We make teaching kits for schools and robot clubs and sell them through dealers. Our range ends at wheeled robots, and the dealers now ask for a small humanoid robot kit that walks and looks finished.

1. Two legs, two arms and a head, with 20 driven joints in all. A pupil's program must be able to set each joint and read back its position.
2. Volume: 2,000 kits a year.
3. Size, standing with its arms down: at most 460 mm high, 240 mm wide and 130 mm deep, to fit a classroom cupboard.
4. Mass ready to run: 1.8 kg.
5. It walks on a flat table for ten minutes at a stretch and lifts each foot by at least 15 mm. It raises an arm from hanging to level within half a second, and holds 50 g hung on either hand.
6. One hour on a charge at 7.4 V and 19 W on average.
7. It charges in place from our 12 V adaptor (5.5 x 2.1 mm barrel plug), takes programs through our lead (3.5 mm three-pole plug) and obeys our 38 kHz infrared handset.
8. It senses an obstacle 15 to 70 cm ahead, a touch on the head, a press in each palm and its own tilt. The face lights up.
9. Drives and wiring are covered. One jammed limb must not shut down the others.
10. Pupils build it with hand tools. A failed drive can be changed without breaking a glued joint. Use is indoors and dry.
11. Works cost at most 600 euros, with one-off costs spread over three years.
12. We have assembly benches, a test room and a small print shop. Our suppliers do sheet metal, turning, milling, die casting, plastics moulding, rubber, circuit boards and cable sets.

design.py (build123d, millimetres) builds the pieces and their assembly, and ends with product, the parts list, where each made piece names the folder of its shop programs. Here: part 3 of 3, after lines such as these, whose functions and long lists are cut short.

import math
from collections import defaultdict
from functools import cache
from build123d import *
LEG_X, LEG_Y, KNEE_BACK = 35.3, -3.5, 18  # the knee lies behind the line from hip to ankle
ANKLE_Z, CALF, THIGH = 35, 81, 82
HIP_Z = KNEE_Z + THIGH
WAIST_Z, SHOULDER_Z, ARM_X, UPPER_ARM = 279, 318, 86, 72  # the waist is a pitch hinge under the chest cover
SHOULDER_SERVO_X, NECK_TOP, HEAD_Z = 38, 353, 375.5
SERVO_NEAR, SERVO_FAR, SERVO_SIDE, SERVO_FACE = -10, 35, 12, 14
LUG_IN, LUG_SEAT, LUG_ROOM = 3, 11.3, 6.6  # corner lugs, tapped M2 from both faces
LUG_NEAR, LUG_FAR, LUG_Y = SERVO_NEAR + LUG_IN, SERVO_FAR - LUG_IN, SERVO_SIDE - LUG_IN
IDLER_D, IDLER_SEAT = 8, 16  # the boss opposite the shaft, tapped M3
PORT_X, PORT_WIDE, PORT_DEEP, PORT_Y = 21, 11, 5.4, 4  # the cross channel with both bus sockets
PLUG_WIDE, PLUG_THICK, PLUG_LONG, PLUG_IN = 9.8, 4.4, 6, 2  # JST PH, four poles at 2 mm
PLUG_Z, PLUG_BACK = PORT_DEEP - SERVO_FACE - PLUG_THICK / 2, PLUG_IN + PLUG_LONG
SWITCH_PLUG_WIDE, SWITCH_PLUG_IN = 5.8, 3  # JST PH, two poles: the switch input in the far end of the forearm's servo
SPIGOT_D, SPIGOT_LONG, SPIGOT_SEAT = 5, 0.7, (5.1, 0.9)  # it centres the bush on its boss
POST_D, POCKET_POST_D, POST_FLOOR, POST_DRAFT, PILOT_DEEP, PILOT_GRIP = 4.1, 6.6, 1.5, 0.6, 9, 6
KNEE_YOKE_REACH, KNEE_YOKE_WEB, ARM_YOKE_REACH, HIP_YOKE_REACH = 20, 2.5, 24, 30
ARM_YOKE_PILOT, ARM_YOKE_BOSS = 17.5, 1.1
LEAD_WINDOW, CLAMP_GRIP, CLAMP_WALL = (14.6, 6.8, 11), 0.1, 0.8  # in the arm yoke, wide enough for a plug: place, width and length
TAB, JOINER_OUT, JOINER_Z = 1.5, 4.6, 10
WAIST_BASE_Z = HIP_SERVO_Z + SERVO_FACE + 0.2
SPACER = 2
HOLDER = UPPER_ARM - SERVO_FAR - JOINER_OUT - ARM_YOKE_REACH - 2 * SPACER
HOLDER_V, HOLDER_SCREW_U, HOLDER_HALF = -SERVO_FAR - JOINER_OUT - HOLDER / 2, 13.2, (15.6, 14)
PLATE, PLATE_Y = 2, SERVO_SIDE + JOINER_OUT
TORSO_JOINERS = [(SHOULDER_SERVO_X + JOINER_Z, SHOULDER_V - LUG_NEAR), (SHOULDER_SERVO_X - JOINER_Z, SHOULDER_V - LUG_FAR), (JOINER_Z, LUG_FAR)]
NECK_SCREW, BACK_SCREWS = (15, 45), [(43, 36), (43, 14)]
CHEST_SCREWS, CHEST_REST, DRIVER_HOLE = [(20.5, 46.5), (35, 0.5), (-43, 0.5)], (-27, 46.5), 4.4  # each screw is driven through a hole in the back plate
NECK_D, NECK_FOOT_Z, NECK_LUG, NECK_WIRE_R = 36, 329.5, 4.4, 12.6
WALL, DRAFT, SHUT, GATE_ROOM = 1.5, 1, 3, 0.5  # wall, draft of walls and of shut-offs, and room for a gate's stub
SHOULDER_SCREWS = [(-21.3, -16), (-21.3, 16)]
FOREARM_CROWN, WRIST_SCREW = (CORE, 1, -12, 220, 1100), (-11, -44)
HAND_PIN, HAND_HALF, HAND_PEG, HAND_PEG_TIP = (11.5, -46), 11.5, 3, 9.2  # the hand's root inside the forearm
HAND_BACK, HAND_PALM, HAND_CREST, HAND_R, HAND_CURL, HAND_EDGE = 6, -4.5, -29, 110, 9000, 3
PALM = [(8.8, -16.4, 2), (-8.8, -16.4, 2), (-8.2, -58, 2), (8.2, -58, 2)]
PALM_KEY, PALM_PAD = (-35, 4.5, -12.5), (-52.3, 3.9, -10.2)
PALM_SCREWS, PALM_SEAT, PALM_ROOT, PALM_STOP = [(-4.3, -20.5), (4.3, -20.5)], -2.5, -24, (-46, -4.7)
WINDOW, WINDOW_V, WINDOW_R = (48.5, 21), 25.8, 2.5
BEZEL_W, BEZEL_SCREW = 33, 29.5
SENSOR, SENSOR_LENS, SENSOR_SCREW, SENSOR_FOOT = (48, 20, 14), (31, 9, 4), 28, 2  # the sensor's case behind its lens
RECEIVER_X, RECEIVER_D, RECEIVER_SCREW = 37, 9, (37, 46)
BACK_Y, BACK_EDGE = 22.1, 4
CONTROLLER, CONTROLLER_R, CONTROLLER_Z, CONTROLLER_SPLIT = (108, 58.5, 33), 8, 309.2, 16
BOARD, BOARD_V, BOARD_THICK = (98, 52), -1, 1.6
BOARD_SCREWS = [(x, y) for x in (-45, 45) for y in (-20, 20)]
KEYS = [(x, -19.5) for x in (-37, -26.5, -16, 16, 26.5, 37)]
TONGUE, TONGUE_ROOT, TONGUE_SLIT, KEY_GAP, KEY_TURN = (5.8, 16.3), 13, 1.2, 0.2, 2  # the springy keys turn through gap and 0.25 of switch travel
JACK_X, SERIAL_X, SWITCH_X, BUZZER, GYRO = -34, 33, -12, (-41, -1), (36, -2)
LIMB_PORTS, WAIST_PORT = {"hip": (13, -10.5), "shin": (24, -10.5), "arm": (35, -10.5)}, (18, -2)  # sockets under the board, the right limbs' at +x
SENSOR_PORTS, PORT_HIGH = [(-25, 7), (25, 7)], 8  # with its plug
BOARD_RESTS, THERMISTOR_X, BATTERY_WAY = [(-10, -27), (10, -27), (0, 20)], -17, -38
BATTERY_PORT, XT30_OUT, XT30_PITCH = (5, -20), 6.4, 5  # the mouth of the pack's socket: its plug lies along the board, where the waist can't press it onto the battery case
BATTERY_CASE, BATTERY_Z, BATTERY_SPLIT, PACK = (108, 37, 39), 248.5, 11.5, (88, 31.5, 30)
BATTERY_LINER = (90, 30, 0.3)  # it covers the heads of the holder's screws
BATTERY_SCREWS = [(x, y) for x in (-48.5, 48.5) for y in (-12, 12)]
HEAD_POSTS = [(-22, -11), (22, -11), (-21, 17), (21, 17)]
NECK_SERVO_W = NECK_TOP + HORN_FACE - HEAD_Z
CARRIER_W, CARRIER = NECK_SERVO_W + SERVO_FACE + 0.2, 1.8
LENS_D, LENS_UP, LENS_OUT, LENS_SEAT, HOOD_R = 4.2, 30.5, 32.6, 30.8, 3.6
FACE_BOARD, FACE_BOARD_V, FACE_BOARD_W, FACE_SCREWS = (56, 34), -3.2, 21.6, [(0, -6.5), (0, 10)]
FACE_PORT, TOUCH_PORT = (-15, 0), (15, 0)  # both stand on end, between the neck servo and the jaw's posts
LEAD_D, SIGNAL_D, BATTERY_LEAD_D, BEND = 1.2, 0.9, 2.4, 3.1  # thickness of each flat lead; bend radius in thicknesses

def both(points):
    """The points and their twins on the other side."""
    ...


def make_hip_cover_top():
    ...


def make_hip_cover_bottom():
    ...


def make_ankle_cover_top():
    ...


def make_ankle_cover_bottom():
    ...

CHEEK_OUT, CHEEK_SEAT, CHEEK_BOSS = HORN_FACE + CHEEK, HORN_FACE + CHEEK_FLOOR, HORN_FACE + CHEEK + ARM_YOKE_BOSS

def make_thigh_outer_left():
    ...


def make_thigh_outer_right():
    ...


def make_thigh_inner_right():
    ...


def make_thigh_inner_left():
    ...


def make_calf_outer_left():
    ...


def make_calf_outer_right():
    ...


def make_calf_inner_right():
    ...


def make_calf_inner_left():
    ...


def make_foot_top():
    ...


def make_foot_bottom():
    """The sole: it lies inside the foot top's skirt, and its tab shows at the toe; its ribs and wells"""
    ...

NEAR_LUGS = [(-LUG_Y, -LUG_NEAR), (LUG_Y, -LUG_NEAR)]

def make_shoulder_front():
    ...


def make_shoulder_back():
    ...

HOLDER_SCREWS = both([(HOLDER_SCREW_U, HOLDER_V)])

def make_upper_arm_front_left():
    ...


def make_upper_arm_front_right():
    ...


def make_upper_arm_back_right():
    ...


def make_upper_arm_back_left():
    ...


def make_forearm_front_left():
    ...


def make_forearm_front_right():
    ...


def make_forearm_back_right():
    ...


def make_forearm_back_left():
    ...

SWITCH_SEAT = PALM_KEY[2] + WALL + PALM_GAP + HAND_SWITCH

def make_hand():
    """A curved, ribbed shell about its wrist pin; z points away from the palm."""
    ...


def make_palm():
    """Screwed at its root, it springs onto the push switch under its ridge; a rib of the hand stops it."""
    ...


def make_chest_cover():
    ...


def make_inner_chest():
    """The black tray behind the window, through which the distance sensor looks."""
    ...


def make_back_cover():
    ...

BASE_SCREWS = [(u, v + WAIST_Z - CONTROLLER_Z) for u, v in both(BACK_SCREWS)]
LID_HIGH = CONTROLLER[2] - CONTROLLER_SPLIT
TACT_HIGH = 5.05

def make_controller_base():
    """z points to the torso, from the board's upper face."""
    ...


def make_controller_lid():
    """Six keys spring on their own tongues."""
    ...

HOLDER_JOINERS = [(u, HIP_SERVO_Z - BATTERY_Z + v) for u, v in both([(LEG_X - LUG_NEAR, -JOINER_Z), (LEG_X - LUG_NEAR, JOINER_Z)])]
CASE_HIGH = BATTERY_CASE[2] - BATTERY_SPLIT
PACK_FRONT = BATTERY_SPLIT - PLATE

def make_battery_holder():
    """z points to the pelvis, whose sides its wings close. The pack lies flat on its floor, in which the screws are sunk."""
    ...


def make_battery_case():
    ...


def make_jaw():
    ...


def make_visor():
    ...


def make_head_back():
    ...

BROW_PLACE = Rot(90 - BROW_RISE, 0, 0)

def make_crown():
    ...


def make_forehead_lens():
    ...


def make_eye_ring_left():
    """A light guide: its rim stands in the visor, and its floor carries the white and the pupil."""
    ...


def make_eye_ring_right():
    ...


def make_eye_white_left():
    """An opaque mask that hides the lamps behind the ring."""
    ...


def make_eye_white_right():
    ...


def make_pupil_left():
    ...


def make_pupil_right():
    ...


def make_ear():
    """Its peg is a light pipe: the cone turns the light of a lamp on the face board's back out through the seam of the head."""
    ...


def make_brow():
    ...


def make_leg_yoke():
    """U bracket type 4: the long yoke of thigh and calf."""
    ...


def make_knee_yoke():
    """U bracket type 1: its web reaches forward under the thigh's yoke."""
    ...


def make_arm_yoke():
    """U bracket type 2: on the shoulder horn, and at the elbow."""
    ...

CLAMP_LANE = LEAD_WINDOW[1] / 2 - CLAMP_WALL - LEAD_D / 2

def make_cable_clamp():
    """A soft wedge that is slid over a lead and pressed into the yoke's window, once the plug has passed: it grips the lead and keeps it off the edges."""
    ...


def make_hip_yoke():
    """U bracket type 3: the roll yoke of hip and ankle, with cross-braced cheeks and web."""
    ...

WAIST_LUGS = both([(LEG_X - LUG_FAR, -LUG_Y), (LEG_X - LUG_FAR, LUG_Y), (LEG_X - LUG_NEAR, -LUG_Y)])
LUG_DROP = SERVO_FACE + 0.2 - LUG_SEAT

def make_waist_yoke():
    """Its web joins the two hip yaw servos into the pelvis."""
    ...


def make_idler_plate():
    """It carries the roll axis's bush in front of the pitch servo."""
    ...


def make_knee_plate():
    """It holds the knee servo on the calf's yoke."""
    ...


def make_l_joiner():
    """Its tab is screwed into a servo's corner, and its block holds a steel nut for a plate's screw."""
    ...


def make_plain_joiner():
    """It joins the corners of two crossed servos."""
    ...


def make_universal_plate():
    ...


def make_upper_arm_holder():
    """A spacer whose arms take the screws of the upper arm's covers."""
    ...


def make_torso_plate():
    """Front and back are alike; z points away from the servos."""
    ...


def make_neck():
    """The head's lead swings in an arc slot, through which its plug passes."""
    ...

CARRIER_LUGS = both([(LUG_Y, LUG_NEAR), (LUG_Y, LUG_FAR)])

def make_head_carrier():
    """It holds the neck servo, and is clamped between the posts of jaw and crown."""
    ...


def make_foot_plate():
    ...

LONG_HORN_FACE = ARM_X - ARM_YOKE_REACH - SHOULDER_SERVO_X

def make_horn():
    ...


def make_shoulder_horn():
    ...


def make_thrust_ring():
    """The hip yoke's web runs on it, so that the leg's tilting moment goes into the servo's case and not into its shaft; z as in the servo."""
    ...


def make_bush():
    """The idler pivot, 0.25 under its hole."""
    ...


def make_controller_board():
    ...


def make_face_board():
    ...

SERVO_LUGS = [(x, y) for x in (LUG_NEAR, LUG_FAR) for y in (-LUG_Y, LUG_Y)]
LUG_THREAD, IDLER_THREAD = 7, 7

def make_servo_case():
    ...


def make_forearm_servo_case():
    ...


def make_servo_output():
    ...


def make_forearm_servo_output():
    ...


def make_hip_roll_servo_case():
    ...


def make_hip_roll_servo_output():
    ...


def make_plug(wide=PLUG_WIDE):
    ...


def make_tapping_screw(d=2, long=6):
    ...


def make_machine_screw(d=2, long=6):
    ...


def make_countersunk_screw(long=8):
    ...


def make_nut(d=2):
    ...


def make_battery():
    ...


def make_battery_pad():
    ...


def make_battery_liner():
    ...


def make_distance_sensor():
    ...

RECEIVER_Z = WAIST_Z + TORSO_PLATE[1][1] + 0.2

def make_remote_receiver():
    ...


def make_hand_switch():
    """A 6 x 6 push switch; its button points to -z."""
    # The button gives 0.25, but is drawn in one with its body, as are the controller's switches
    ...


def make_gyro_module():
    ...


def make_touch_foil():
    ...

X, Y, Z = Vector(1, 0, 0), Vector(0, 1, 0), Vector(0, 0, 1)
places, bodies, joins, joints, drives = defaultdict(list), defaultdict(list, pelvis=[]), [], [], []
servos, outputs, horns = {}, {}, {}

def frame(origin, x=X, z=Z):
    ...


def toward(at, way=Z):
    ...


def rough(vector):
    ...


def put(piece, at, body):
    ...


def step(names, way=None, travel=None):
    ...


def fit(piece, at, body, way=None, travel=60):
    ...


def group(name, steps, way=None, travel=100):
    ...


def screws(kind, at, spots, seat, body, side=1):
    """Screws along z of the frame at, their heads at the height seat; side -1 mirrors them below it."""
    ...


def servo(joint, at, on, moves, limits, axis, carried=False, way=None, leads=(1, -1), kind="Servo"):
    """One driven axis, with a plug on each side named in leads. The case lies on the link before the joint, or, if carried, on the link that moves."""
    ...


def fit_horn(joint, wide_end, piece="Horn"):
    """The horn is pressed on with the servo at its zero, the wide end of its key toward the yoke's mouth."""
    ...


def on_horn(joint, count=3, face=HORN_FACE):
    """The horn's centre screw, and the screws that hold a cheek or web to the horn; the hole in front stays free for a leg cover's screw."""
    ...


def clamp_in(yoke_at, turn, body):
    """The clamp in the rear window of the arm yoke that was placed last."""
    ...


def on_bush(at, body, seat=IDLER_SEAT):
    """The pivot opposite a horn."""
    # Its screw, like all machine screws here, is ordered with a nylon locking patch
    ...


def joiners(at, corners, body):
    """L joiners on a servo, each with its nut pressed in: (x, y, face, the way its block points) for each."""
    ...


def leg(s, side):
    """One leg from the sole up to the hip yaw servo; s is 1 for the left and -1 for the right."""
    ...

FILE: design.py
def arm(s, side):
    """One arm from the hand up to the shoulder pitch servo."""
    fore, upper, shoulder = (f"{side} {link}" for link in ("forearm", "upper arm", "shoulder"))
    top, elbow_at = Vector(s * ARM_X, 0, SHOULDER_Z), Vector(s * ARM_X, 0, SHOULDER_Z - UPPER_ARM)
    outward = lambda spots, way: [(way * u, v) for u, v in spots]

    wrist = frame(elbow_at + X * s * HAND_PIN[0] + Z * HAND_PIN[1], Y * s, X * s)
    hand = [fit("Hand", wrist, fore), fit("Hand switch", wrist * Pos(0, PALM_KEY[0], SWITCH_SEAT), fore, X * -s, 20), fit("Palm", wrist, fore, X * -s, 20)]
    hand.append(screws("Tapping 2x6", wrist, PALM_SCREWS, POST_FLOOR - PALM_SEAT, fore, -1))
    joins.append([hand[1]["put"][0], hand[0]["put"][0], "glue"])
    elbow, front, back = frame(elbow_at, -Z, -Y), frame(elbow_at, X, -Y), frame(elbow_at, -X, Y)
    steps = [*servo(f"{side} elbow", elbow, upper, fore, (0, 100), Y * s, True, leads=(s,), kind="Forearm servo"), fit(f"Forearm front {side}", front, fore, -Y, 25), screws("Screw M2x6", front, NEAR_LUGS, LUG_SEAT + POST_FLOOR, fore)]
    steps += group(f"{side} hand", hand, Y, 30) + [fit(f"Forearm back {side}", back, fore, Y, 25), screws("Screw M2x6", back, NEAR_LUGS, LUG_SEAT + POST_FLOOR, fore)]
    steps += [screws("Tapping 2x8", back, outward([spot], -s), tip + POST_FLOOR, fore) for spot, tip in ((WRIST_SCREW, 0), (HAND_PIN, HAND_HALF))] + [fit_horn(f"{side} elbow", -Z)]

    roll, front, back = frame(top, -Z, -Y), frame(top, X, -Y), frame(top, -X, Y)
    stack = top - Z * (SERVO_FAR + JOINER_OUT + HOLDER)
    fork_at = frame(stack - Z * 2 * SPACER, Y, -Z)
    bone = [*servo(f"{side} shoulder roll", roll, shoulder, upper, (0, 120), Y * -s, True), *joiners(roll, [(LUG_FAR, y, face, X) for y in (-LUG_Y, LUG_Y) for face in (1, -1)], upper)]
    bone += [fit("Upper arm holder", frame(stack), upper, -Z, 15), *(fit("Universal plate", frame(stack - Z * k * SPACER), upper, -Z, 15) for k in (1, 2)), fit("Arm yoke", fork_at, upper, -Z, 15)]
    bone += [screws("Screw M2x14", fork_at, both([(JOINER_Z, LUG_Y), (JOINER_Z, -LUG_Y)]), POST_FLOOR, upper), clamp_in(fork_at, 0, upper)]
    steps += group(upper, bone, Z, 40) + on_horn(f"{side} elbow") + on_bush(elbow, fore)
    steps += [fit(f"Upper arm front {side}", front, upper, -Y, 35), fit(f"Upper arm back {side}", back, upper, Y, 35), *(screws("Screw M2x6", at, NEAR_LUGS, LUG_SEAT + POST_FLOOR, upper) for at in (front, back))]
    steps += [screws("Tapping 2x6", back, HOLDER_SCREWS, HOLDER_HALF[1] + POST_FLOOR, upper), fit_horn(f"{side} shoulder roll", X * s)]

    pitch = frame((s * SHOULDER_SERVO_X, 0, SHOULDER_Z), -Z, X * s)
    root = servo(f"{side} shoulder pitch", pitch, "chest", shoulder, (-150, 150), -X)
    root += joiners(pitch, [(x, way * LUG_Y, face, Y * way) for x, face in ((LUG_NEAR, 1), (LUG_FAR, -1)) for way in (1, -1)], "chest")
    fork_at = frame(top - X * s * ARM_YOKE_REACH, Y, X * s)
    root += [fit_horn(f"{side} shoulder pitch", Z * s, "Shoulder horn"), fit("Arm yoke", fork_at, shoulder, X * s, 15), *on_horn(f"{side} shoulder pitch", 5, LONG_HORN_FACE), clamp_in(fork_at, 180, shoulder)]
    steps += group(shoulder, root, X * -s, 40) + on_horn(f"{side} shoulder roll") + on_bush(roll, upper)
    front, back = frame(top, X * s, -Y), frame(top, X * s, Y)
    steps += [fit("Shoulder front", front, shoulder, -Y, 35), fit("Shoulder back", back, shoulder, Y, 35), screws("Tapping 2x8", back, SHOULDER_SCREWS, POST_FLOOR, shoulder)]
    return steps + [screws("Tapping 2x6", back, [(-ARM_YOKE_PILOT, 0)], CHEEK_BOSS + POST_FLOOR, shoulder)]


def head():
    centre = Z * HEAD_Z
    at, face, neck = frame(centre), frame(centre, X, -Y), frame(centre + Z * NECK_SERVO_W, Y, -Z)
    carrier = at * Pos(0, 0, CARRIER_W)

    def glued(piece, place, to, way, travel=25):  # only trim is glued, each piece in a seat or on pegs
        joins.append([put(piece, place, "head"), to, "glue"])
        return step(joins[-1][0], way, travel)

    steps, mask = [fit("Jaw", at, "head")], [fit("Visor", face, "head")]
    for side in ("left", "right"):
        mask += [glued(f"Eye ring {side}", face, "Visor-1", Y, 45), glued(f"Eye white {side}", face, f"Eye ring {side}-1", -Y), glued(f"Pupil {side}", face, f"Eye ring {side}-1", -Y)]
    board = face * Pos(0, 0, FACE_BOARD_W - BOARD_THICK)
    mask += [fit("Face board", board, "head", Y, 30), screws("Tapping 2x6", board, FACE_SCREWS, 0, "head", -1)]
    steps += group("face", mask, Z, 40) + [fit("Head back", frame(centre, -X, Y), "head", Z, 50)]
    drive = [*servo("head yaw", neck, "chest", "head", (-90, 90), Z, True), fit_horn("head yaw", Y), fit("Head carrier", carrier, "head", Z, 15)]
    steps += group("neck drive", drive + [screws("Screw M2x6", carrier, CARRIER_LUGS, POST_FLOOR - LUG_DROP, "head")], Z, 55)
    cap = [fit("Crown", at, "head"), glued("Touch foil", at, "Crown-1", -Z, 45), glued("Forehead lens", face * Pos(0, LENS_UP, LENS_SEAT), "Crown-1", -Y, 8)]
    cap.append(glued("Brow", at * BROW_PLACE, "Crown-1", toward(BROW_PLACE), 15))
    steps += group("crown", cap, Z, 40) + [screws("Tapping 2x8", at, HEAD_POSTS, POST_FLOOR - CARRIER_W, "head", -1)]
    steps[-1]["travel"] = 55
    steps += [glued("Ear", frame(centre, Y * s, X * s), "Visor-1", X * s, 15) for s in (1, -1)]
    return steps + [fit("Neck", frame(Z * NECK_FOOT_Z), "chest", -Z, 20), *on_horn("head yaw")]


def robot():
    # Tapping screws are drawn at their full diameter in the pilot holes in which they cut their thread
    steps = group("left leg", leg(1, "left")) + group("right leg", leg(-1, "right"), -X, 60)
    pelvis, waist = frame(Z * WAIST_BASE_Z), frame(Z * WAIST_Z, Z, X)
    steps += [fit("Waist yoke", pelvis, "pelvis", Z, 15), screws("Screw M2x6", pelvis, WAIST_LUGS, POST_FLOOR - LUG_DROP, "pelvis")]
    spine = [*servo("waist pitch", waist, "pelvis", "chest", (-15, 8), X, True), fit_horn("waist pitch", Z)]
    spine += joiners(waist, [(LUG_FAR, way * LUG_Y, face, Y * way) for way in (1, -1) for face in (1, -1)], "chest")
    steps += group("waist", spine, Z, 30) + on_horn("waist pitch") + on_bush(waist, "chest")

    front, back = frame(Z * WAIST_Z, X, -Y), frame(Z * WAIST_Z, -X, Y)
    plate_screws = lambda at, spots, kind="Screw M2x6": screws(kind, at, spots, PLATE_Y + PLATE, "chest")
    steps += [fit("Torso plate", front * Pos(0, 0, PLATE_Y), "chest", -Y, 15), plate_screws(front, both(TORSO_JOINERS[2:]))]
    for s, side in ((1, "left"), (-1, "right")):
        steps += group(f"{side} arm", arm(s, side), Y, 80) + [plate_screws(front, [(s * u, v) for u, v in TORSO_JOINERS[:2]])]
    steps += [fit("Remote receiver", frame((RECEIVER_X, 0, RECEIVER_Z)), "chest", Z, 10), plate_screws(front, [RECEIVER_SCREW], "Tapping 2x6")]
    steps += group("head", head(), Z, 30) + [plate_screws(front, both([NECK_SCREW]), "Tapping 2x6")]
    sensor = front * Pos(0, WINDOW_V, PLATE_Y + PLATE)
    steps += [fit("Distance sensor", sensor, "chest", -Y, 15), screws("Tapping 2x8", sensor, both([(SENSOR_SCREW, 0)]), SENSOR_FOOT + 1, "chest")]
    chest = [fit("Chest cover", front, "chest"), fit("Inner chest", front, "chest", Y, 50), screws("Tapping 2x6", front, both([(BEZEL_SCREW, WINDOW_V)]), -BEZEL_W, "chest", -1)]
    steps += [fit("Torso plate", back * Pos(0, 0, PLATE_Y), "chest", Y, 15), plate_screws(back, both(TORSO_JOINERS)), plate_screws(back, both([NECK_SCREW]), "Tapping 2x6")]
    steps += group("chest cover", chest, -Y, 50) + [screws("Tapping 2x8", front, CHEST_SCREWS, -PLATE_Y, "chest", -1) | {"travel": 50}, fit("Back cover", back, "chest", Y, 50)]

    seam = Vector(0, BACK_Y + CONTROLLER_SPLIT, CONTROLLER_Z)
    base, lid = frame(seam, X, -Y), frame(seam, -X, Y)
    steps += [fit("Controller base", base, "chest", Y, 25), screws("Tapping 2x10", base, BASE_SCREWS, WALL - CONTROLLER_SPLIT, "chest", -1)]
    board = [fit("Controller board", lid * Pos(0, 0, -BOARD_THICK), "chest"), fit("Gyro module", lid * Pos(*GYRO), "chest", Y, 10)]
    joins.append(["Gyro module-1", "Controller board-1", "solder"])
    # The board goes in last, with the pack's leads plugged in under it
    closing = group("controller board", board, Y, 25) + [fit("Controller lid", lid, "chest", Y, 25), screws("Tapping 2x8", lid, BOARD_SCREWS, POST_FLOOR, "chest")]

    seam = Vector(0, PLATE_Y + BATTERY_SPLIT, BATTERY_Z)
    holder, case = frame(seam, X, -Y), frame(seam, -X, Y)
    steps += [fit("Battery holder", holder, "pelvis", Y, 45), screws("Countersunk M2x6", holder, HOLDER_JOINERS, -PACK_FRONT, "pelvis", -1)]
    steps.append(fit("Battery liner", case * Pos(0, 0, -PACK_FRONT), "pelvis", Y, 45))
    lid = [fit("Battery case", case, "pelvis"), fit("Battery pad", case * Pos(0, 0, CASE_HIGH - WALL), "pelvis", -Y, 30)]
    joins.extend([["Battery liner-1", "Battery holder-1", "glue"], ["Battery pad-1", "Battery case-1", "glue"]])
    return steps + [fit("Battery", case * Pos(0, 0, BATTERY_LINER[2] - PACK_FRONT), "pelvis", Y, 45), *group("battery case", lid, Y, 35), screws("Tapping 2x8", case, BATTERY_SCREWS, POST_FLOOR, "pelvis")] + closing


# Leads: a route is a list of corners, each on a link, at (outward, backward, up) from the place named; all routes
# Each lead is drawn at its least length with slack for its joints; every closed hole on its way passes its plug

def corners(body, origin, s, points):
    return [(body, Vector(origin) + Vector(s * x, y, z)) for x, y, z in points]


def port(joint, way, reach):
    """The back of the servo's plug that faces this way, and the lead's first corner."""
    at, body = servos[joint]
    return [(body, (at * Pos(PORT_X, 0, PLUG_Z)).position + way * (PLUG_BACK + k)) for k in (0, reach)]


def controller_port(spot, out=(0, 17), aside=(-8, 0)):
    """A socket under the controller board, and a loop that lets the board be lifted out with its leads plugged in."""
    loop = [(0, 0, 0), (0, -3.8, 0), (out[0], -3.8, out[1]), (out[0] + aside[0], -7, out[1] + aside[1]), (0, -7, 0)]
    return corners("chest", (-spot[0], BACK_Y + CONTROLLER_SPLIT - BOARD_THICK - PORT_HIGH, CONTROLLER_Z + spot[1]), math.copysign(1, -spot[0]), loop)


def limb_port(chain, s):
    return controller_port((-s * LIMB_PORTS[chain][0], LIMB_PORTS[chain][1]))


def lead(route, d=LEAD_D, cores=4, finish="black rubber"):
    """A lead along the route, with every corner rounded."""
    ways = [(b - a).normalized() for (_, a), (_, b) in zip(route, route[1:])]
    through = [(*route[0], ways[0])]
    for (body, at), before, after in zip(route[1:], ways, ways[1:]):
        run = max(BEND * d * math.tan(math.radians(before.get_angle(after)) / 2), 1.2)
        through += [(body, at - before * run, before)] * ((at - before * run - through[-1][1]).length > 1) + [(body, at + after * run, after)]
    through[len(through) - ((route[-1][1] - through[-1][1]).length < 1):] = [(*route[-1], ways[-1])]
    return {"d": d, "cores": cores, "finish": finish, "through": [[body, rough(at), rough(way)] for body, at, way in through]}


IDLER_LANE, TORSO_LANE, BLOCK_LANE, SIDE_LANE = SERVO_FACE + 1.2, SERVO_SIDE + 2.3, SERVO_SIDE + 1.6, SERVO_SIDE + 1.4  # where leads run beside a servo
TURN_IN, TURN_OVER = 3.8, 6  # a lead that turns back over the idler face, from its plug


def in_block(s, name, centre, up, points):
    return corners(f"{name} block", centre, s, [(x, y, up * z) for x, y, z in points])


def block_link(s, name, centre, up):
    """The lead between a block's two servos."""
    return port(f"{name} roll", X * s, IDLER_LANE - PLUG_BACK) + in_block(s, name, centre, up, [(IDLER_LANE, u, PORT_X - TURN_OVER) for u in (0, -PLUG_BACK - TURN_IN)]) + port(f"{name} pitch", -Y, TURN_IN)[::-1]


def leg_leads(s, side):
    """Two chains of three servos: the shin's lead runs past the hip's servos, down to the knee."""
    hip, ankle, waist = (s * LEG_X, LEG_Y, HIP_Z), (s * LEG_X, LEG_Y, ANKLE_Z), (0, 0, WAIST_Z)
    knee_u, far_slot = KNEE_BACK - PORT_X, [(2, BLOCK_LANE, 26), (2, BLOCK_LANE, 46)]
    over_waist = corners("chest", waist, s, [(17, TORSO_LANE, 18), (23.3, TORSO_LANE, -4)]) + corners("pelvis", waist, s, [(23.3, -15.5, -5)])
    to_hip = corners("pelvis", hip, s, [(-21, 17, 51.8), (13, 17, 51.8), (13, 17, 44.3), (-14.3, 17, 42)]) + corners(f"{side} hip yoke", hip, s, [(-14.3, 17, 27)]) + corners(f"{side} hip block", hip, s, [(-14.3, 17, 18)])
    behind_pelvis = corners("chest", waist, s, [(21, 15.6, 18), (20, 15.6, -6)]) + corners("pelvis", hip, s, [(-16.5, 18.9, 58), (1, 18.9, 58), (1, 18.9, 46), (-16.5, 18.9, 44)])
    through_hip = corners(f"{side} hip yoke", hip, s, [(-16.5, BLOCK_LANE, 29)]) + in_block(s, f"{side} hip", hip, -1, [(-15, BLOCK_LANE, -20), (-6, BLOCK_LANE, -20), (-6, BLOCK_LANE, 12), *far_slot])
    thigh_loop = corners(f"{side} thigh", hip, s, [(13, 28, -50), (-13, 30, -50), (-14, 6, -53), (-11, -16, -48), (-PLUG_Z, -16, -48), (-PLUG_Z, knee_u, -52)])
    calf_loop = corners(f"{side} calf", ankle, s, [(-PLUG_Z, -19, 48), (-11, -19, 48), (-11, 24, 51)])
    from_ankle = port(f"{side} ankle pitch", Y, BLOCK_LANE - PLUG_BACK) + in_block(s, f"{side} ankle", ankle, 1, far_slot)
    return [lead(route) for route in (
        limb_port("hip", s) + over_waist + port(f"{side} hip yaw", -Y, 7.5)[::-1],
        port(f"{side} hip yaw", Y, 5.5) + to_hip + port(f"{side} hip roll", X * -s, 6.3)[::-1],
        block_link(s, f"{side} hip", hip, -1),
        limb_port("shin", s) + behind_pelvis + through_hip + thigh_loop + port(f"{side} knee", Z, 0)[:1],
        port(f"{side} knee", -Z, 21) + calf_loop + from_ankle[::-1],
        block_link(s, f"{side} ankle", ankle, 1))]


def arm_leads(s, side):
    top, elbow = (s * ARM_X, 0, SHOULDER_Z), (s * ARM_X, 0, SHOULDER_Z - UPPER_ARM)
    near, far = LEAD_WINDOW[0] - CLAMP_LANE, LEAD_WINDOW[0] + CLAMP_LANE  # the clamp's slit, either way round
    round_horn = corners("chest", top, s, [(-31.6, -TORSO_LANE, -PORT_X), (-31.6, -TORSO_LANE, -35), (-31.6, near, -35)])  # slack for the pitch
    round_horn += corners(f"{side} shoulder", top, s, [(-31.6, near, 0), (-17.3, near, 0), (-17.3, near, 12), (-17.3, -6, 12), (-16.3, -6, -10)])  # and for the roll
    behind_stack = corners(f"{side} upper arm", top, s, [(PLUG_BACK + TURN_IN, IDLER_LANE, -PORT_X - TURN_OVER), (0, IDLER_LANE, -PORT_X - TURN_OVER), (0, far, -40)])
    over_elbow = corners(f"{side} upper arm", top, s, [(u, y, -54.75) for u, y in ((0, far), (0, -10), (9, -10), (9, IDLER_LANE), (1.5, IDLER_LANE))])
    past_bush = corners(f"{side} forearm", elbow, s, [(1.5, IDLER_LANE, 10.5), (6.2, IDLER_LANE, 1), (2, IDLER_LANE, TURN_OVER - PORT_X), (PLUG_BACK + TURN_IN, IDLER_LANE, TURN_OVER - PORT_X)])
    to_palm = corners(f"{side} forearm", elbow, s, [(0, 0, SWITCH_PLUG_IN - SERVO_FAR - PLUG_LONG), (0, 0, -42), (5, 0, -49), (8.4, 0, -57), (8.8, 0, -78)])
    return [lead(limb_port("arm", s) + port(f"{side} shoulder pitch", Y, 6)[::-1]),
            lead(port(f"{side} shoulder pitch", -Y, 6.3) + round_horn + port(f"{side} shoulder roll", X * -s, 8.3)[::-1]),
            lead(port(f"{side} shoulder roll", X * s, TURN_IN) + behind_stack + over_elbow + past_bush + port(f"{side} elbow", X * s, TURN_IN)[::-1]),
            lead(to_palm, SIGNAL_D, 2)]


def body_leads():
    chest = lambda points: corners("chest", (0, 0, WAIST_Z), 1, points)
    in_head = lambda points: corners("head", (0, 0, HEAD_Z), 1, points)
    face_port = lambda spot: in_head([(spot[0], BOARD_THICK + PORT_HIGH - FACE_BOARD_W + k, spot[1]) for k in (0, 6)])
    up_the_neck = chest([(0, -TORSO_LANE, 28), (0, -TORSO_LANE, 39), (-6, 4, 48), (0, 9, 58)]) + in_head([(NECK_WIRE_R, 0, -31), (NECK_WIRE_R, 0, -12)])
    sensor_foot = WINDOW_V - SENSOR[1] / 2
    from_sensor = chest([(0, -26, sensor_foot), (0, -26, 2), (-17, -TORSO_LANE, 0), (-19, -TORSO_LANE, 38), (-20, 10, 38), (-25, 16.5, 37.2)])
    from_receiver = chest([(RECEIVER_X, 8, 52.2), (RECEIVER_X, TORSO_LANE, 52.2), (33, TORSO_LANE, 41), (25, TORSO_LANE - 0.4, 37.2)])
    across = ((-18, 0), (0, -10.5))
    pack_top = (BATTERY_WAY, PLATE_Y + BATTERY_SPLIT - 3, BATTERY_Z + PACK[1] / 2)
    from_pack = lambda out: corners("pelvis", pack_top, 1, [(out, 0, 0), (out, 0, 6)])
    under_board = lambda u, v, points: corners("chest", (-u, BACK_Y + CONTROLLER_SPLIT - BOARD_THICK - 2.6, CONTROLLER_Z + v), 1, points)
    to_plug = lambda out, pole: from_pack(out) + under_board(BATTERY_PORT[0] + XT30_OUT, BATTERY_PORT[1] + pole * XT30_PITCH / 2, [(out - 22, -5, 0), (-6, 0, 0), (0, 0, 0)])  # the bend takes up the waist's travel
    to_thermistor = from_pack(4.5) + under_board(THERMISTOR_X, BOARD_V - BOARD[1] / 2, [(-20, -8, -4), (0, 0, -4), (0, 0, 0)])
    return [lead(to_plug(-0.5, -1), BATTERY_LEAD_D, 1, "red rubber"), lead(to_plug(-3, 1), BATTERY_LEAD_D, 1), lead(to_thermistor, SIGNAL_D, 2),
            lead(controller_port(WAIST_PORT, (0, 10), (8, 0))[:-1] + chest([(-16, 21.5, 19)]) + port("waist pitch", Y, 6.5)[::-1]),
            lead(port("waist pitch", -Y, 6.3) + up_the_neck + port("head yaw", X, 5.4)[::-1]),
            lead(port("head yaw", -X, 5.4) + face_port(FACE_PORT)[::-1]),
            lead(face_port(TOUCH_PORT) + in_head([(17, 3, 1), (17, 3, 22), (8, 3, 32), (8, 3, 39.8)]), SIGNAL_D, 2),
            lead(from_sensor + controller_port(SENSOR_PORTS[1], *across)[::-1], cores=3, finish="#e6c229 rubber"),
            lead(from_receiver + controller_port(SENSOR_PORTS[0], *across)[::-1], cores=3, finish="#2f6fb5 rubber")]


def bent(side, hip, knee):
    """A leg bent with its sole level."""
    return {f"{side} hip pitch": hip, f"{side} knee": knee, f"{side} ankle pitch": hip - knee}


READY = bent("left", 20, 40) | bent("right", 20, 40)  # it walks with both knees past the bend at which a leg is longest


def stride(stance, swing):
    """The weight goes over one foot, with both soles level; the other is lifted by 18 and set down."""
    lean = {f"{stance} hip roll": -10, f"{stance} ankle roll": 10, f"{swing} hip roll": 10, f"{swing} ankle roll": -10}
    body = {f"{stance} shoulder pitch": 45, f"{swing} shoulder pitch": -25, "left shoulder roll": 30, "right shoulder roll": 30, "left elbow": 25, "right elbow": 25, "head yaw": 0, "waist pitch": 0}
    return [lean | body, bent(swing, 45, 80) | {f"{swing} hip yaw": 6}, READY | {f"{swing} hip yaw": 0}]


def copies(name, piece):
    return [at * piece for at in places[name]]


def made(name, material, finish):
    return {name: {"folder": name.lower().replace(" ", "_"), "material": material, "finish": finish}}


WHITE, BLUE, PALE_BLUE, GREEN = "#dedad0 plastic", "#62a4c9 plastic", "#96d2ec plastic", "#9fe3b0 plastic"
FRAME, MILK, GREY, SMOKE, BLACK = "#c4c4c2 plastic", "#f4f4f0 plastic", "#a9abb0 plastic", "#8f9296 plastic", "#131315 plastic"
SERVO = "HerkuleX DRS-0101 smart bus servo, 7.4 V, 1.2 N m stall, brushed motor, 266:1 gearbox, potentiometer"
FOREARM_SERVO = "HerkuleX forearm variant smart bus servo with a two-pole switch input, 7.4 V, 1.2 N m stall, brushed motor, 266:1 gearbox, potentiometer"
HIP_ROLL_SERVO = "HerkuleX DRS-0201 smart bus servo, 7.4 V, 2.35 N m stall, coreless motor, 266:1 metal gearbox, potentiometer"

if __name__ == "__main__":
    order = robot()
    assembly = Compound(children=[
        *copies("Hip cover top", make_hip_cover_top()),  # Hip cover top
        *copies("Hip cover bottom", make_hip_cover_bottom()),  # Hip cover bottom
        *copies("Ankle cover top", make_ankle_cover_top()),  # Ankle cover top
        *copies("Ankle cover bottom", make_ankle_cover_bottom()),  # Ankle cover bottom
        *copies("Thigh outer left", make_thigh_outer_left()),  # Thigh outer left
        *copies("Thigh outer right", make_thigh_outer_right()),  # Thigh outer right
        *copies("Thigh inner left", make_thigh_inner_left()),  # Thigh inner left
        *copies("Thigh inner right", make_thigh_inner_right()),  # Thigh inner right
        *copies("Calf outer left", make_calf_outer_left()),  # Calf outer left
        *copies("Calf outer right", make_calf_outer_right()),  # Calf outer right
        *copies("Calf inner left", make_calf_inner_left()),  # Calf inner left
        *copies("Calf inner right", make_calf_inner_right()),  # Calf inner right
        *copies("Upper arm front left", make_upper_arm_front_left()),  # Upper arm front left
        *copies("Upper arm front right", make_upper_arm_front_right()),  # Upper arm front right
        *copies("Upper arm back left", make_upper_arm_back_left()),  # Upper arm back left
        *copies("Upper arm back right", make_upper_arm_back_right()),  # Upper arm back right
        *copies("Forearm front left", make_forearm_front_left()),  # Forearm front left
        *copies("Forearm front right", make_forearm_front_right()),  # Forearm front right
        *copies("Forearm back left", make_forearm_back_left()),  # Forearm back left
        *copies("Forearm back right", make_forearm_back_right()),  # Forearm back right
        *copies("Hand", make_hand()),  # Hand
        *copies("Chest cover", make_chest_cover()),  # Chest cover
        *copies("Back cover", make_back_cover()),  # Back cover
        *copies("Controller base", make_controller_base()),  # Controller base
        *copies("Controller lid", make_controller_lid()),  # Controller lid
        *copies("Battery holder", make_battery_holder()),  # Battery holder
        *copies("Battery case", make_battery_case()),  # Battery case
        *copies("Jaw", make_jaw()),  # Jaw
        *copies("Head back", make_head_back()),  # Head back
        *copies("Crown", make_crown()),  # Crown
        *copies("Foot top", make_foot_top()),  # Foot top
        *copies("Foot bottom", make_foot_bottom()),  # Foot bottom
        *copies("Shoulder front", make_shoulder_front()),  # Shoulder front
        *copies("Shoulder back", make_shoulder_back()),  # Shoulder back
        *copies("Palm", make_palm()),  # Palm
        *copies("Inner chest", make_inner_chest()),  # Inner chest
        *copies("Visor", make_visor()),  # Visor
        *copies("Brow", make_brow()),  # Brow
        *copies("Ear", make_ear()),  # Ear

        *copies("Forehead lens", make_forehead_lens()),  # Forehead lens
        *copies("Eye ring left", make_eye_ring_left()),  # Eye ring left
        *copies("Eye ring right", make_eye_ring_right()),  # Eye ring right
        *copies("Eye white left", make_eye_white_left()),  # Eye white left
        *copies("Eye white right", make_eye_white_right()),  # Eye white right
        *copies("Pupil left", make_pupil_left()),  # Pupil left
        *copies("Pupil right", make_pupil_right()),  # Pupil right
        *copies("Leg yoke", make_leg_yoke()),  # Leg yoke
        *copies("Knee yoke", make_knee_yoke()),  # Knee yoke
        *copies("Arm yoke", make_arm_yoke()),  # Arm yoke
        *copies("Hip yoke", make_hip_yoke()),  # Hip yoke
        *copies("Waist yoke", make_waist_yoke()),  # Waist yoke
        *copies("Idler plate", make_idler_plate()),  # Idler plate
        *copies("Knee plate", make_knee_plate()),  # Knee plate
        *copies("L joiner", make_l_joiner()),  # L joiner
        *copies("Plain joiner", make_plain_joiner()),  # Plain joiner
        *copies("Universal plate", make_universal_plate()),  # Universal plate
        *copies("Upper arm holder", make_upper_arm_holder()),  # Upper arm holder
        *copies("Torso plate", make_torso_plate()),  # Torso plate
        *copies("Neck", make_neck()),  # Neck
        *copies("Head carrier", make_head_carrier()),  # Head carrier
        *copies("Foot plate", make_foot_plate()),  # Foot plate
        *copies("Horn", make_horn()),  # Horn
        *copies("Shoulder horn", make_shoulder_horn()),  # Shoulder horn
        *copies("Bush", make_bush()),  # Bush
        *copies("Thrust ring", make_thrust_ring()),  # Thrust ring
        *copies("Cable clamp", make_cable_clamp()),  # Cable clamp
        *copies("Controller board", make_controller_board()),  # Controller board
        *copies("Face board", make_face_board()),  # Face board
        *copies("Servo case", make_servo_case()),  # Servo case
        *copies("Servo output", make_servo_output()),  # Servo output
        *copies("Forearm servo case", make_forearm_servo_case()),  # Forearm servo case
        *copies("Forearm servo output", make_forearm_servo_output()),  # Forearm servo output
        *copies("Hip roll servo case", make_hip_roll_servo_case()),  # Hip roll servo case
        *copies("Hip roll servo output", make_hip_roll_servo_output()),  # Hip roll servo output
        *copies("Servo plug", make_plug()),  # Servo plug
        *copies("Switch plug", make_plug(SWITCH_PLUG_WIDE)),  # Switch plug
        *copies("Battery", make_battery()),  # Battery
        *copies("Battery pad", make_battery_pad()),  # Battery pad
        *copies("Battery liner", make_battery_liner()),  # Battery liner
        *copies("Distance sensor", make_distance_sensor()),  # Distance sensor
        *copies("Remote receiver", make_remote_receiver()),  # Remote receiver
        *copies("Hand switch", make_hand_switch()),  # Hand switch
        *copies("Gyro module", make_gyro_module()),  # Gyro module
        *copies("Touch foil", make_touch_foil()),  # Touch foil
        *copies("Tapping 2x6", make_tapping_screw(2, 6)),  # Tapping 2x6
        *copies("Tapping 2x8", make_tapping_screw(2, 8)),  # Tapping 2x8
        *copies("Tapping 2x10", make_tapping_screw(2, 10)),  # Tapping 2x10
        *copies("Tapping 2.6x8", make_tapping_screw(2.6, 8)),  # Tapping 2.6x8
        *copies("Screw M2x6", make_machine_screw(2, 6)),  # Screw M2x6
        *copies("Screw M2x8", make_machine_screw(2, 8)),  # Screw M2x8
        *copies("Screw M2x14", make_machine_screw(2, 14)),  # Screw M2x14
        *copies("Screw M3x8", make_machine_screw(3, 8)),  # Screw M3x8
        *copies("Countersunk M2x6", make_countersunk_screw(6)),  # Countersunk M2x6
        *copies("Countersunk M2x8", make_countersunk_screw(8)),  # Countersunk M2x8
        *copies("Nut M2", make_nut(2)),  # Nut M2
        *copies("Nut M3", make_nut(3)),  # Nut M3
    ])

    servo_threads = [{"male": False, "d": 2, "pitch": 0.4, "from": [*at, side * LUG_SEAT], "to": [*at, side * (LUG_SEAT - LUG_THREAD)]} for at in SERVO_LUGS for side in (1, -1)]
    servo_threads.append({"male": False, "d": 3, "pitch": 0.5, "from": [0, 0, SPIGOT_SEAT[1] - IDLER_SEAT], "to": [0, 0, IDLER_THREAD - IDLER_SEAT]})
    product = {
        "name": "HOVIS Eco Plus 20-axis humanoid robot kit",
        "yearly": 2000,
        "pieces": {
            **made("Hip cover top", "ABS", WHITE),
            **made("Hip cover bottom", "ABS", WHITE),
            **made("Ankle cover top", "ABS", WHITE),
            **made("Ankle cover bottom", "ABS", WHITE),
            **made("Thigh outer left", "ABS", WHITE),
            **made("Thigh outer right", "ABS", WHITE),
            **made("Thigh inner left", "ABS", WHITE),
            **made("Thigh inner right", "ABS", WHITE),
            **made("Calf outer left", "ABS", WHITE),
            **made("Calf outer right", "ABS", WHITE),
            **made("Calf inner left", "ABS", WHITE),
            **made("Calf inner right", "ABS", WHITE),
            **made("Upper arm front left", "ABS", WHITE),
            **made("Upper arm front right", "ABS", WHITE),
            **made("Upper arm back left", "ABS", WHITE),
            **made("Upper arm back right", "ABS", WHITE),
            **made("Forearm front left", "ABS", WHITE),
            **made("Forearm front right", "ABS", WHITE),
            **made("Forearm back left", "ABS", WHITE),
            **made("Forearm back right", "ABS", WHITE),
            **made("Hand", "ABS", WHITE),
            **made("Chest cover", "ABS", WHITE),
            **made("Back cover", "ABS", WHITE),
            **made("Controller base", "ABS", WHITE),
            **made("Controller lid", "ABS", WHITE),
            **made("Battery holder", "ABS", WHITE),
            **made("Battery case", "ABS", WHITE),
            **made("Jaw", "ABS", WHITE),
            **made("Head back", "ABS", WHITE),
            **made("Crown", "ABS", WHITE),
            **made("Foot top", "ABS", BLUE),
            **made("Foot bottom", "ABS", BLUE),
            **made("Shoulder front", "ABS", BLUE),
            **made("Shoulder back", "ABS", BLUE),
            **made("Palm", "ABS", GREY),
            **made("Inner chest", "ABS", BLACK),
            **made("Visor", "PC", SMOKE),
            **made("Brow", "PC", PALE_BLUE),
            **made("Ear", "PC", PALE_BLUE),
            **made("Forehead lens", "PC", BLACK),
            **made("Eye ring left", "PC", GREEN),
            **made("Eye ring right", "PC", GREEN),
            **made("Eye white left", "PC", MILK),
            **made("Eye white right", "PC", MILK),
            **made("Pupil left", "PC", BLACK),
            **made("Pupil right", "PC", BLACK),
            **made("Leg yoke", "PA6-GF30", FRAME),
            **made("Knee yoke", "PA6-GF30", FRAME),
            **made("Arm yoke", "PA6-GF30", FRAME),
            **made("Hip yoke", "PA6-GF30", FRAME),
            **made("Waist yoke", "PA6-GF30", FRAME),
            **made("Idler plate", "PA6-GF30", FRAME),
            **made("Knee plate", "PA6-GF30", FRAME),
            **made("L joiner", "PA6-GF30", FRAME),
            **made("Plain joiner", "PA6-GF30", FRAME),
            **made("Universal plate", "PA6-GF30", FRAME),
            **made("Upper arm holder", "PA6-GF30", FRAME),
            **made("Torso plate", "PA6-GF30", FRAME),
            **made("Neck", "PA6-GF30", FRAME),
            **made("Head carrier", "PA6-GF30", FRAME),
            **made("Foot plate", "PA6-GF30", FRAME),
            **made("Horn", "acetal (POM)", MILK),
            **made("Shoulder horn", "acetal (POM)", MILK),
            **made("Bush", "acetal (POM)", MILK),
            **made("Thrust ring", "acetal (POM)", BLACK),
            **made("Cable clamp", "TPE", BLACK),
            **made("Controller board", "FR4", "green plastic"),
            **made("Face board", "FR4", "green plastic"),
            "Servo case": {"bought": SERVO, "finish": BLACK, "material": "PA6-GF30", "grams": 43, "threads": servo_threads},
            "Servo output": {"bought": SERVO, "finish": MILK, "material": "acetal (POM)", "grams": 1},
            "Forearm servo case": {"bought": FOREARM_SERVO, "finish": BLACK, "material": "PA6-GF30", "grams": 43, "threads": servo_threads},
            "Forearm servo output": {"bought": FOREARM_SERVO, "finish": MILK, "material": "acetal (POM)", "grams": 1},
            "Hip roll servo case": {"bought": HIP_ROLL_SERVO, "finish": BLACK, "material": "PA6-GF30", "grams": 58, "threads": servo_threads},
            "Hip roll servo output": {"bought": HIP_ROLL_SERVO, "finish": "zinc steel", "grams": 2},
            "Servo plug": {"bought": "JST PHR-4 keyed plug, crimped on its lead", "finish": MILK, "material": "PA6", "grams": 0.1},
            "Switch plug": {"bought": "JST PHR-2 keyed plug, crimped on its lead", "finish": MILK, "material": "PA6", "grams": 0.1},
            "Battery": {"bought": "lithium polymer battery pack 2S 7.4 V 3.0 Ah 15 C with protection and balancing board, XT30 lead and 10 k thermistor lead", "finish": "#2f4f8f plastic", "grams": 160},
            "Battery pad": {"bought": "self-adhesive foam pad 70 x 20 x 8", "finish": "black foam", "material": "foam", "grams": 1},
            "Battery liner": {"bought": "self-adhesive polycarbonate insulating film 90 x 30 x 0.3", "finish": BLACK, "material": "PC", "grams": 1},
            "Distance sensor": {"bought": "infrared distance sensor 10 to 80 cm, 5 V 30 mA, in its case", "finish": BLACK, "material": "ABS", "grams": 9},
            "Remote receiver": {"bought": "infrared receiver module 38 kHz, 5 V 2 mA, in its case", "finish": BLACK, "material": "ABS", "grams": 3},
            "Hand switch": {"bought": "tact switch 6 x 6 x 10, 12 V 50 mA, with leads", "finish": BLACK, "material": "PA6", "grams": 0.4},
            "Gyro module": {"bought": "gyro and accelerometer module, I2C, 5 V 8 mA, on pin headers", "finish": "green plastic", "material": "FR4", "grams": 2},
            "Touch foil": {"bought": "self-adhesive copper foil pad 28 mm, touch electrode", "finish": "copper", "material": "copper", "grams": 0.5},
            "Tapping 2x6": {"bought": "TAPPING 2x6"},
            "Tapping 2x8": {"bought": "TAPPING 2x8"},
            "Tapping 2x10": {"bought": "TAPPING 2x10"},
            "Tapping 2.6x8": {"bought": "TAPPING 2.6x8"},
            "Screw M2x6": {"bought": "ISO7045 M2x6"},
            "Screw M2x8": {"bought": "ISO7045 M2x8"},
            "Screw M2x14": {"bought": "ISO7045 M2x14"},
            "Screw M3x8": {"bought": "ISO7045 M3x8"},
            "Countersunk M2x6": {"bought": "ISO10642 M2x6"},
            "Countersunk M2x8": {"bought": "ISO10642 M2x8"},
            "Nut M2": {"bought": "ISO4032 M2"},
            "Nut M3": {"bought": "ISO4032 M3"},
        },
        "bodies": bodies,
        "joins": joins,
        "joints": joints,
        "drives": drives,
        "limbs": [{"name": f"key {k}", "of": "Controller lid-1", "box": [[u - TONGUE[0] / 2 - 0.5, v + TONGUE_ROOT - TONGUE[1] - 0.5, TACT_HIGH], [u + TONGUE[0] / 2 + 0.5, v + TONGUE_ROOT, LID_HIGH + 1]],
                   "at": [-u, BACK_Y + CONTROLLER[2] - WALL / 2, CONTROLLER_Z + v + TONGUE_ROOT], "axis": [-1, 0, 0], "range": [0, KEY_TURN]} for k, (u, v) in enumerate(KEYS, 1)]
        + [{"name": f"{side} palm", "of": f"Palm-{k}", "box": [[-HAND_HALF, PALM[2][1] - 1, PALM_KEY[2] - 1], [HAND_HALF, PALM_ROOT, PALM_SEAT]],
            "at": [s * (ARM_X + HAND_PIN[0] + HAND_PALM - 1), 0, SHOULDER_Z - UPPER_ARM + HAND_PIN[1] + PALM_ROOT], "axis": [0, -s, 0], "range": [0, KEY_TURN]} for k, s, side in ((1, 1, "left"), (2, -1, "right"))],
        "balances": True,
        "tools": [{"on": f"Hand-{k}", "at": [s * (ARM_X + 7), 0, SHOULDER_Z - UPPER_ARM - 106], "payload_kg": 0.05} for k, s in ((1, 1), (2, -1))],
        # Battery rail: 2S pack, 7.4 V, through an XT30 plug (15 A lasting, 30 A briefly), a 15 A fuse and the power switch's MOSFET, which cuts all servos; no stop button, brakes or fans.
        #   A servo takes about 0.57 A at its lasting torque and 1.7 A at stall, a hip roll's 1.2 and 3.7 A; its overload cut-out ends a stall within seconds. All twenty at the lasting torque take 12.7 A, walking about 2.6 A.
        #   No chain has more than three servos, 1.7 A lasting and 5 A briefly, a hip's 1.9 A in walking and 7 A briefly, on plugs of 2 A and cores of 0.2 mm2. Each has its own 2 A resettable fuse, so a jammed limb drops out alone.
        # 5 V rails: the controller's regulator, about 0.1 A, behind a fuse of its own, for its chips, the gyro, microphones; the face board's regulator, about 0.05 A, for its LEDs.
        # Charging: a 12 V adaptor on the jack feeds the controller's charger, 1 A to 8.4 V, which reads the pack's thermistor and ends by a timer; the pack balances its own cells.
        # Each servo holds its own driver and potentiometer. Seven four-core chains (ground, 7.4 V, transmit, receive) leave the controller:
        #   each hip: yaw, roll, pitch; each shin: knee, ankle pitch, ankle roll; each arm: shoulder pitch, shoulder roll, elbow, whose switch input takes the palm's two-core lead;
        #   the middle: waist, head yaw, then the face board, whose input reads the touch foil.
        # The distance sensor has a yellow three-core lead to an analogue input, the remote receiver a blue one to an interrupt, each with a socket of its colour; the gyro sits on the board's I2C header.
        # Every lead ends in a keyed plug; only those in the servos are drawn
        "cables": [*body_leads(), *(cable for s, side in ((1, "left"), (-1, "right")) for cable in leg_leads(s, side) + arm_leads(s, side))],
        "order": order,
        "show": [
            {"light": True, "seconds": 0.4},
            {"move": {"left shoulder roll": 85, "right shoulder roll": 85, "left elbow": 20, "right elbow": 20, "head yaw": 45}, "seconds": 1},
            {"move": {"right shoulder pitch": 145, "right shoulder roll": 20, "right elbow": 45, "left shoulder pitch": 50, "left shoulder roll": 40, "left elbow": 80, "head yaw": -45, "waist pitch": -10, **READY}, "seconds": 1},
            *({"move": move, "seconds": 0.55} for stance, swing in (("right", "left"), ("left", "right")) for move in stride(stance, swing)),
            {"move": {joint["name"]: 0 for joint in joints}, "seconds": 0.8},
        ],
        "spec": {"grams": 1800, "volts": 7.4, "watts": 19, "run_hours": 1},
    }
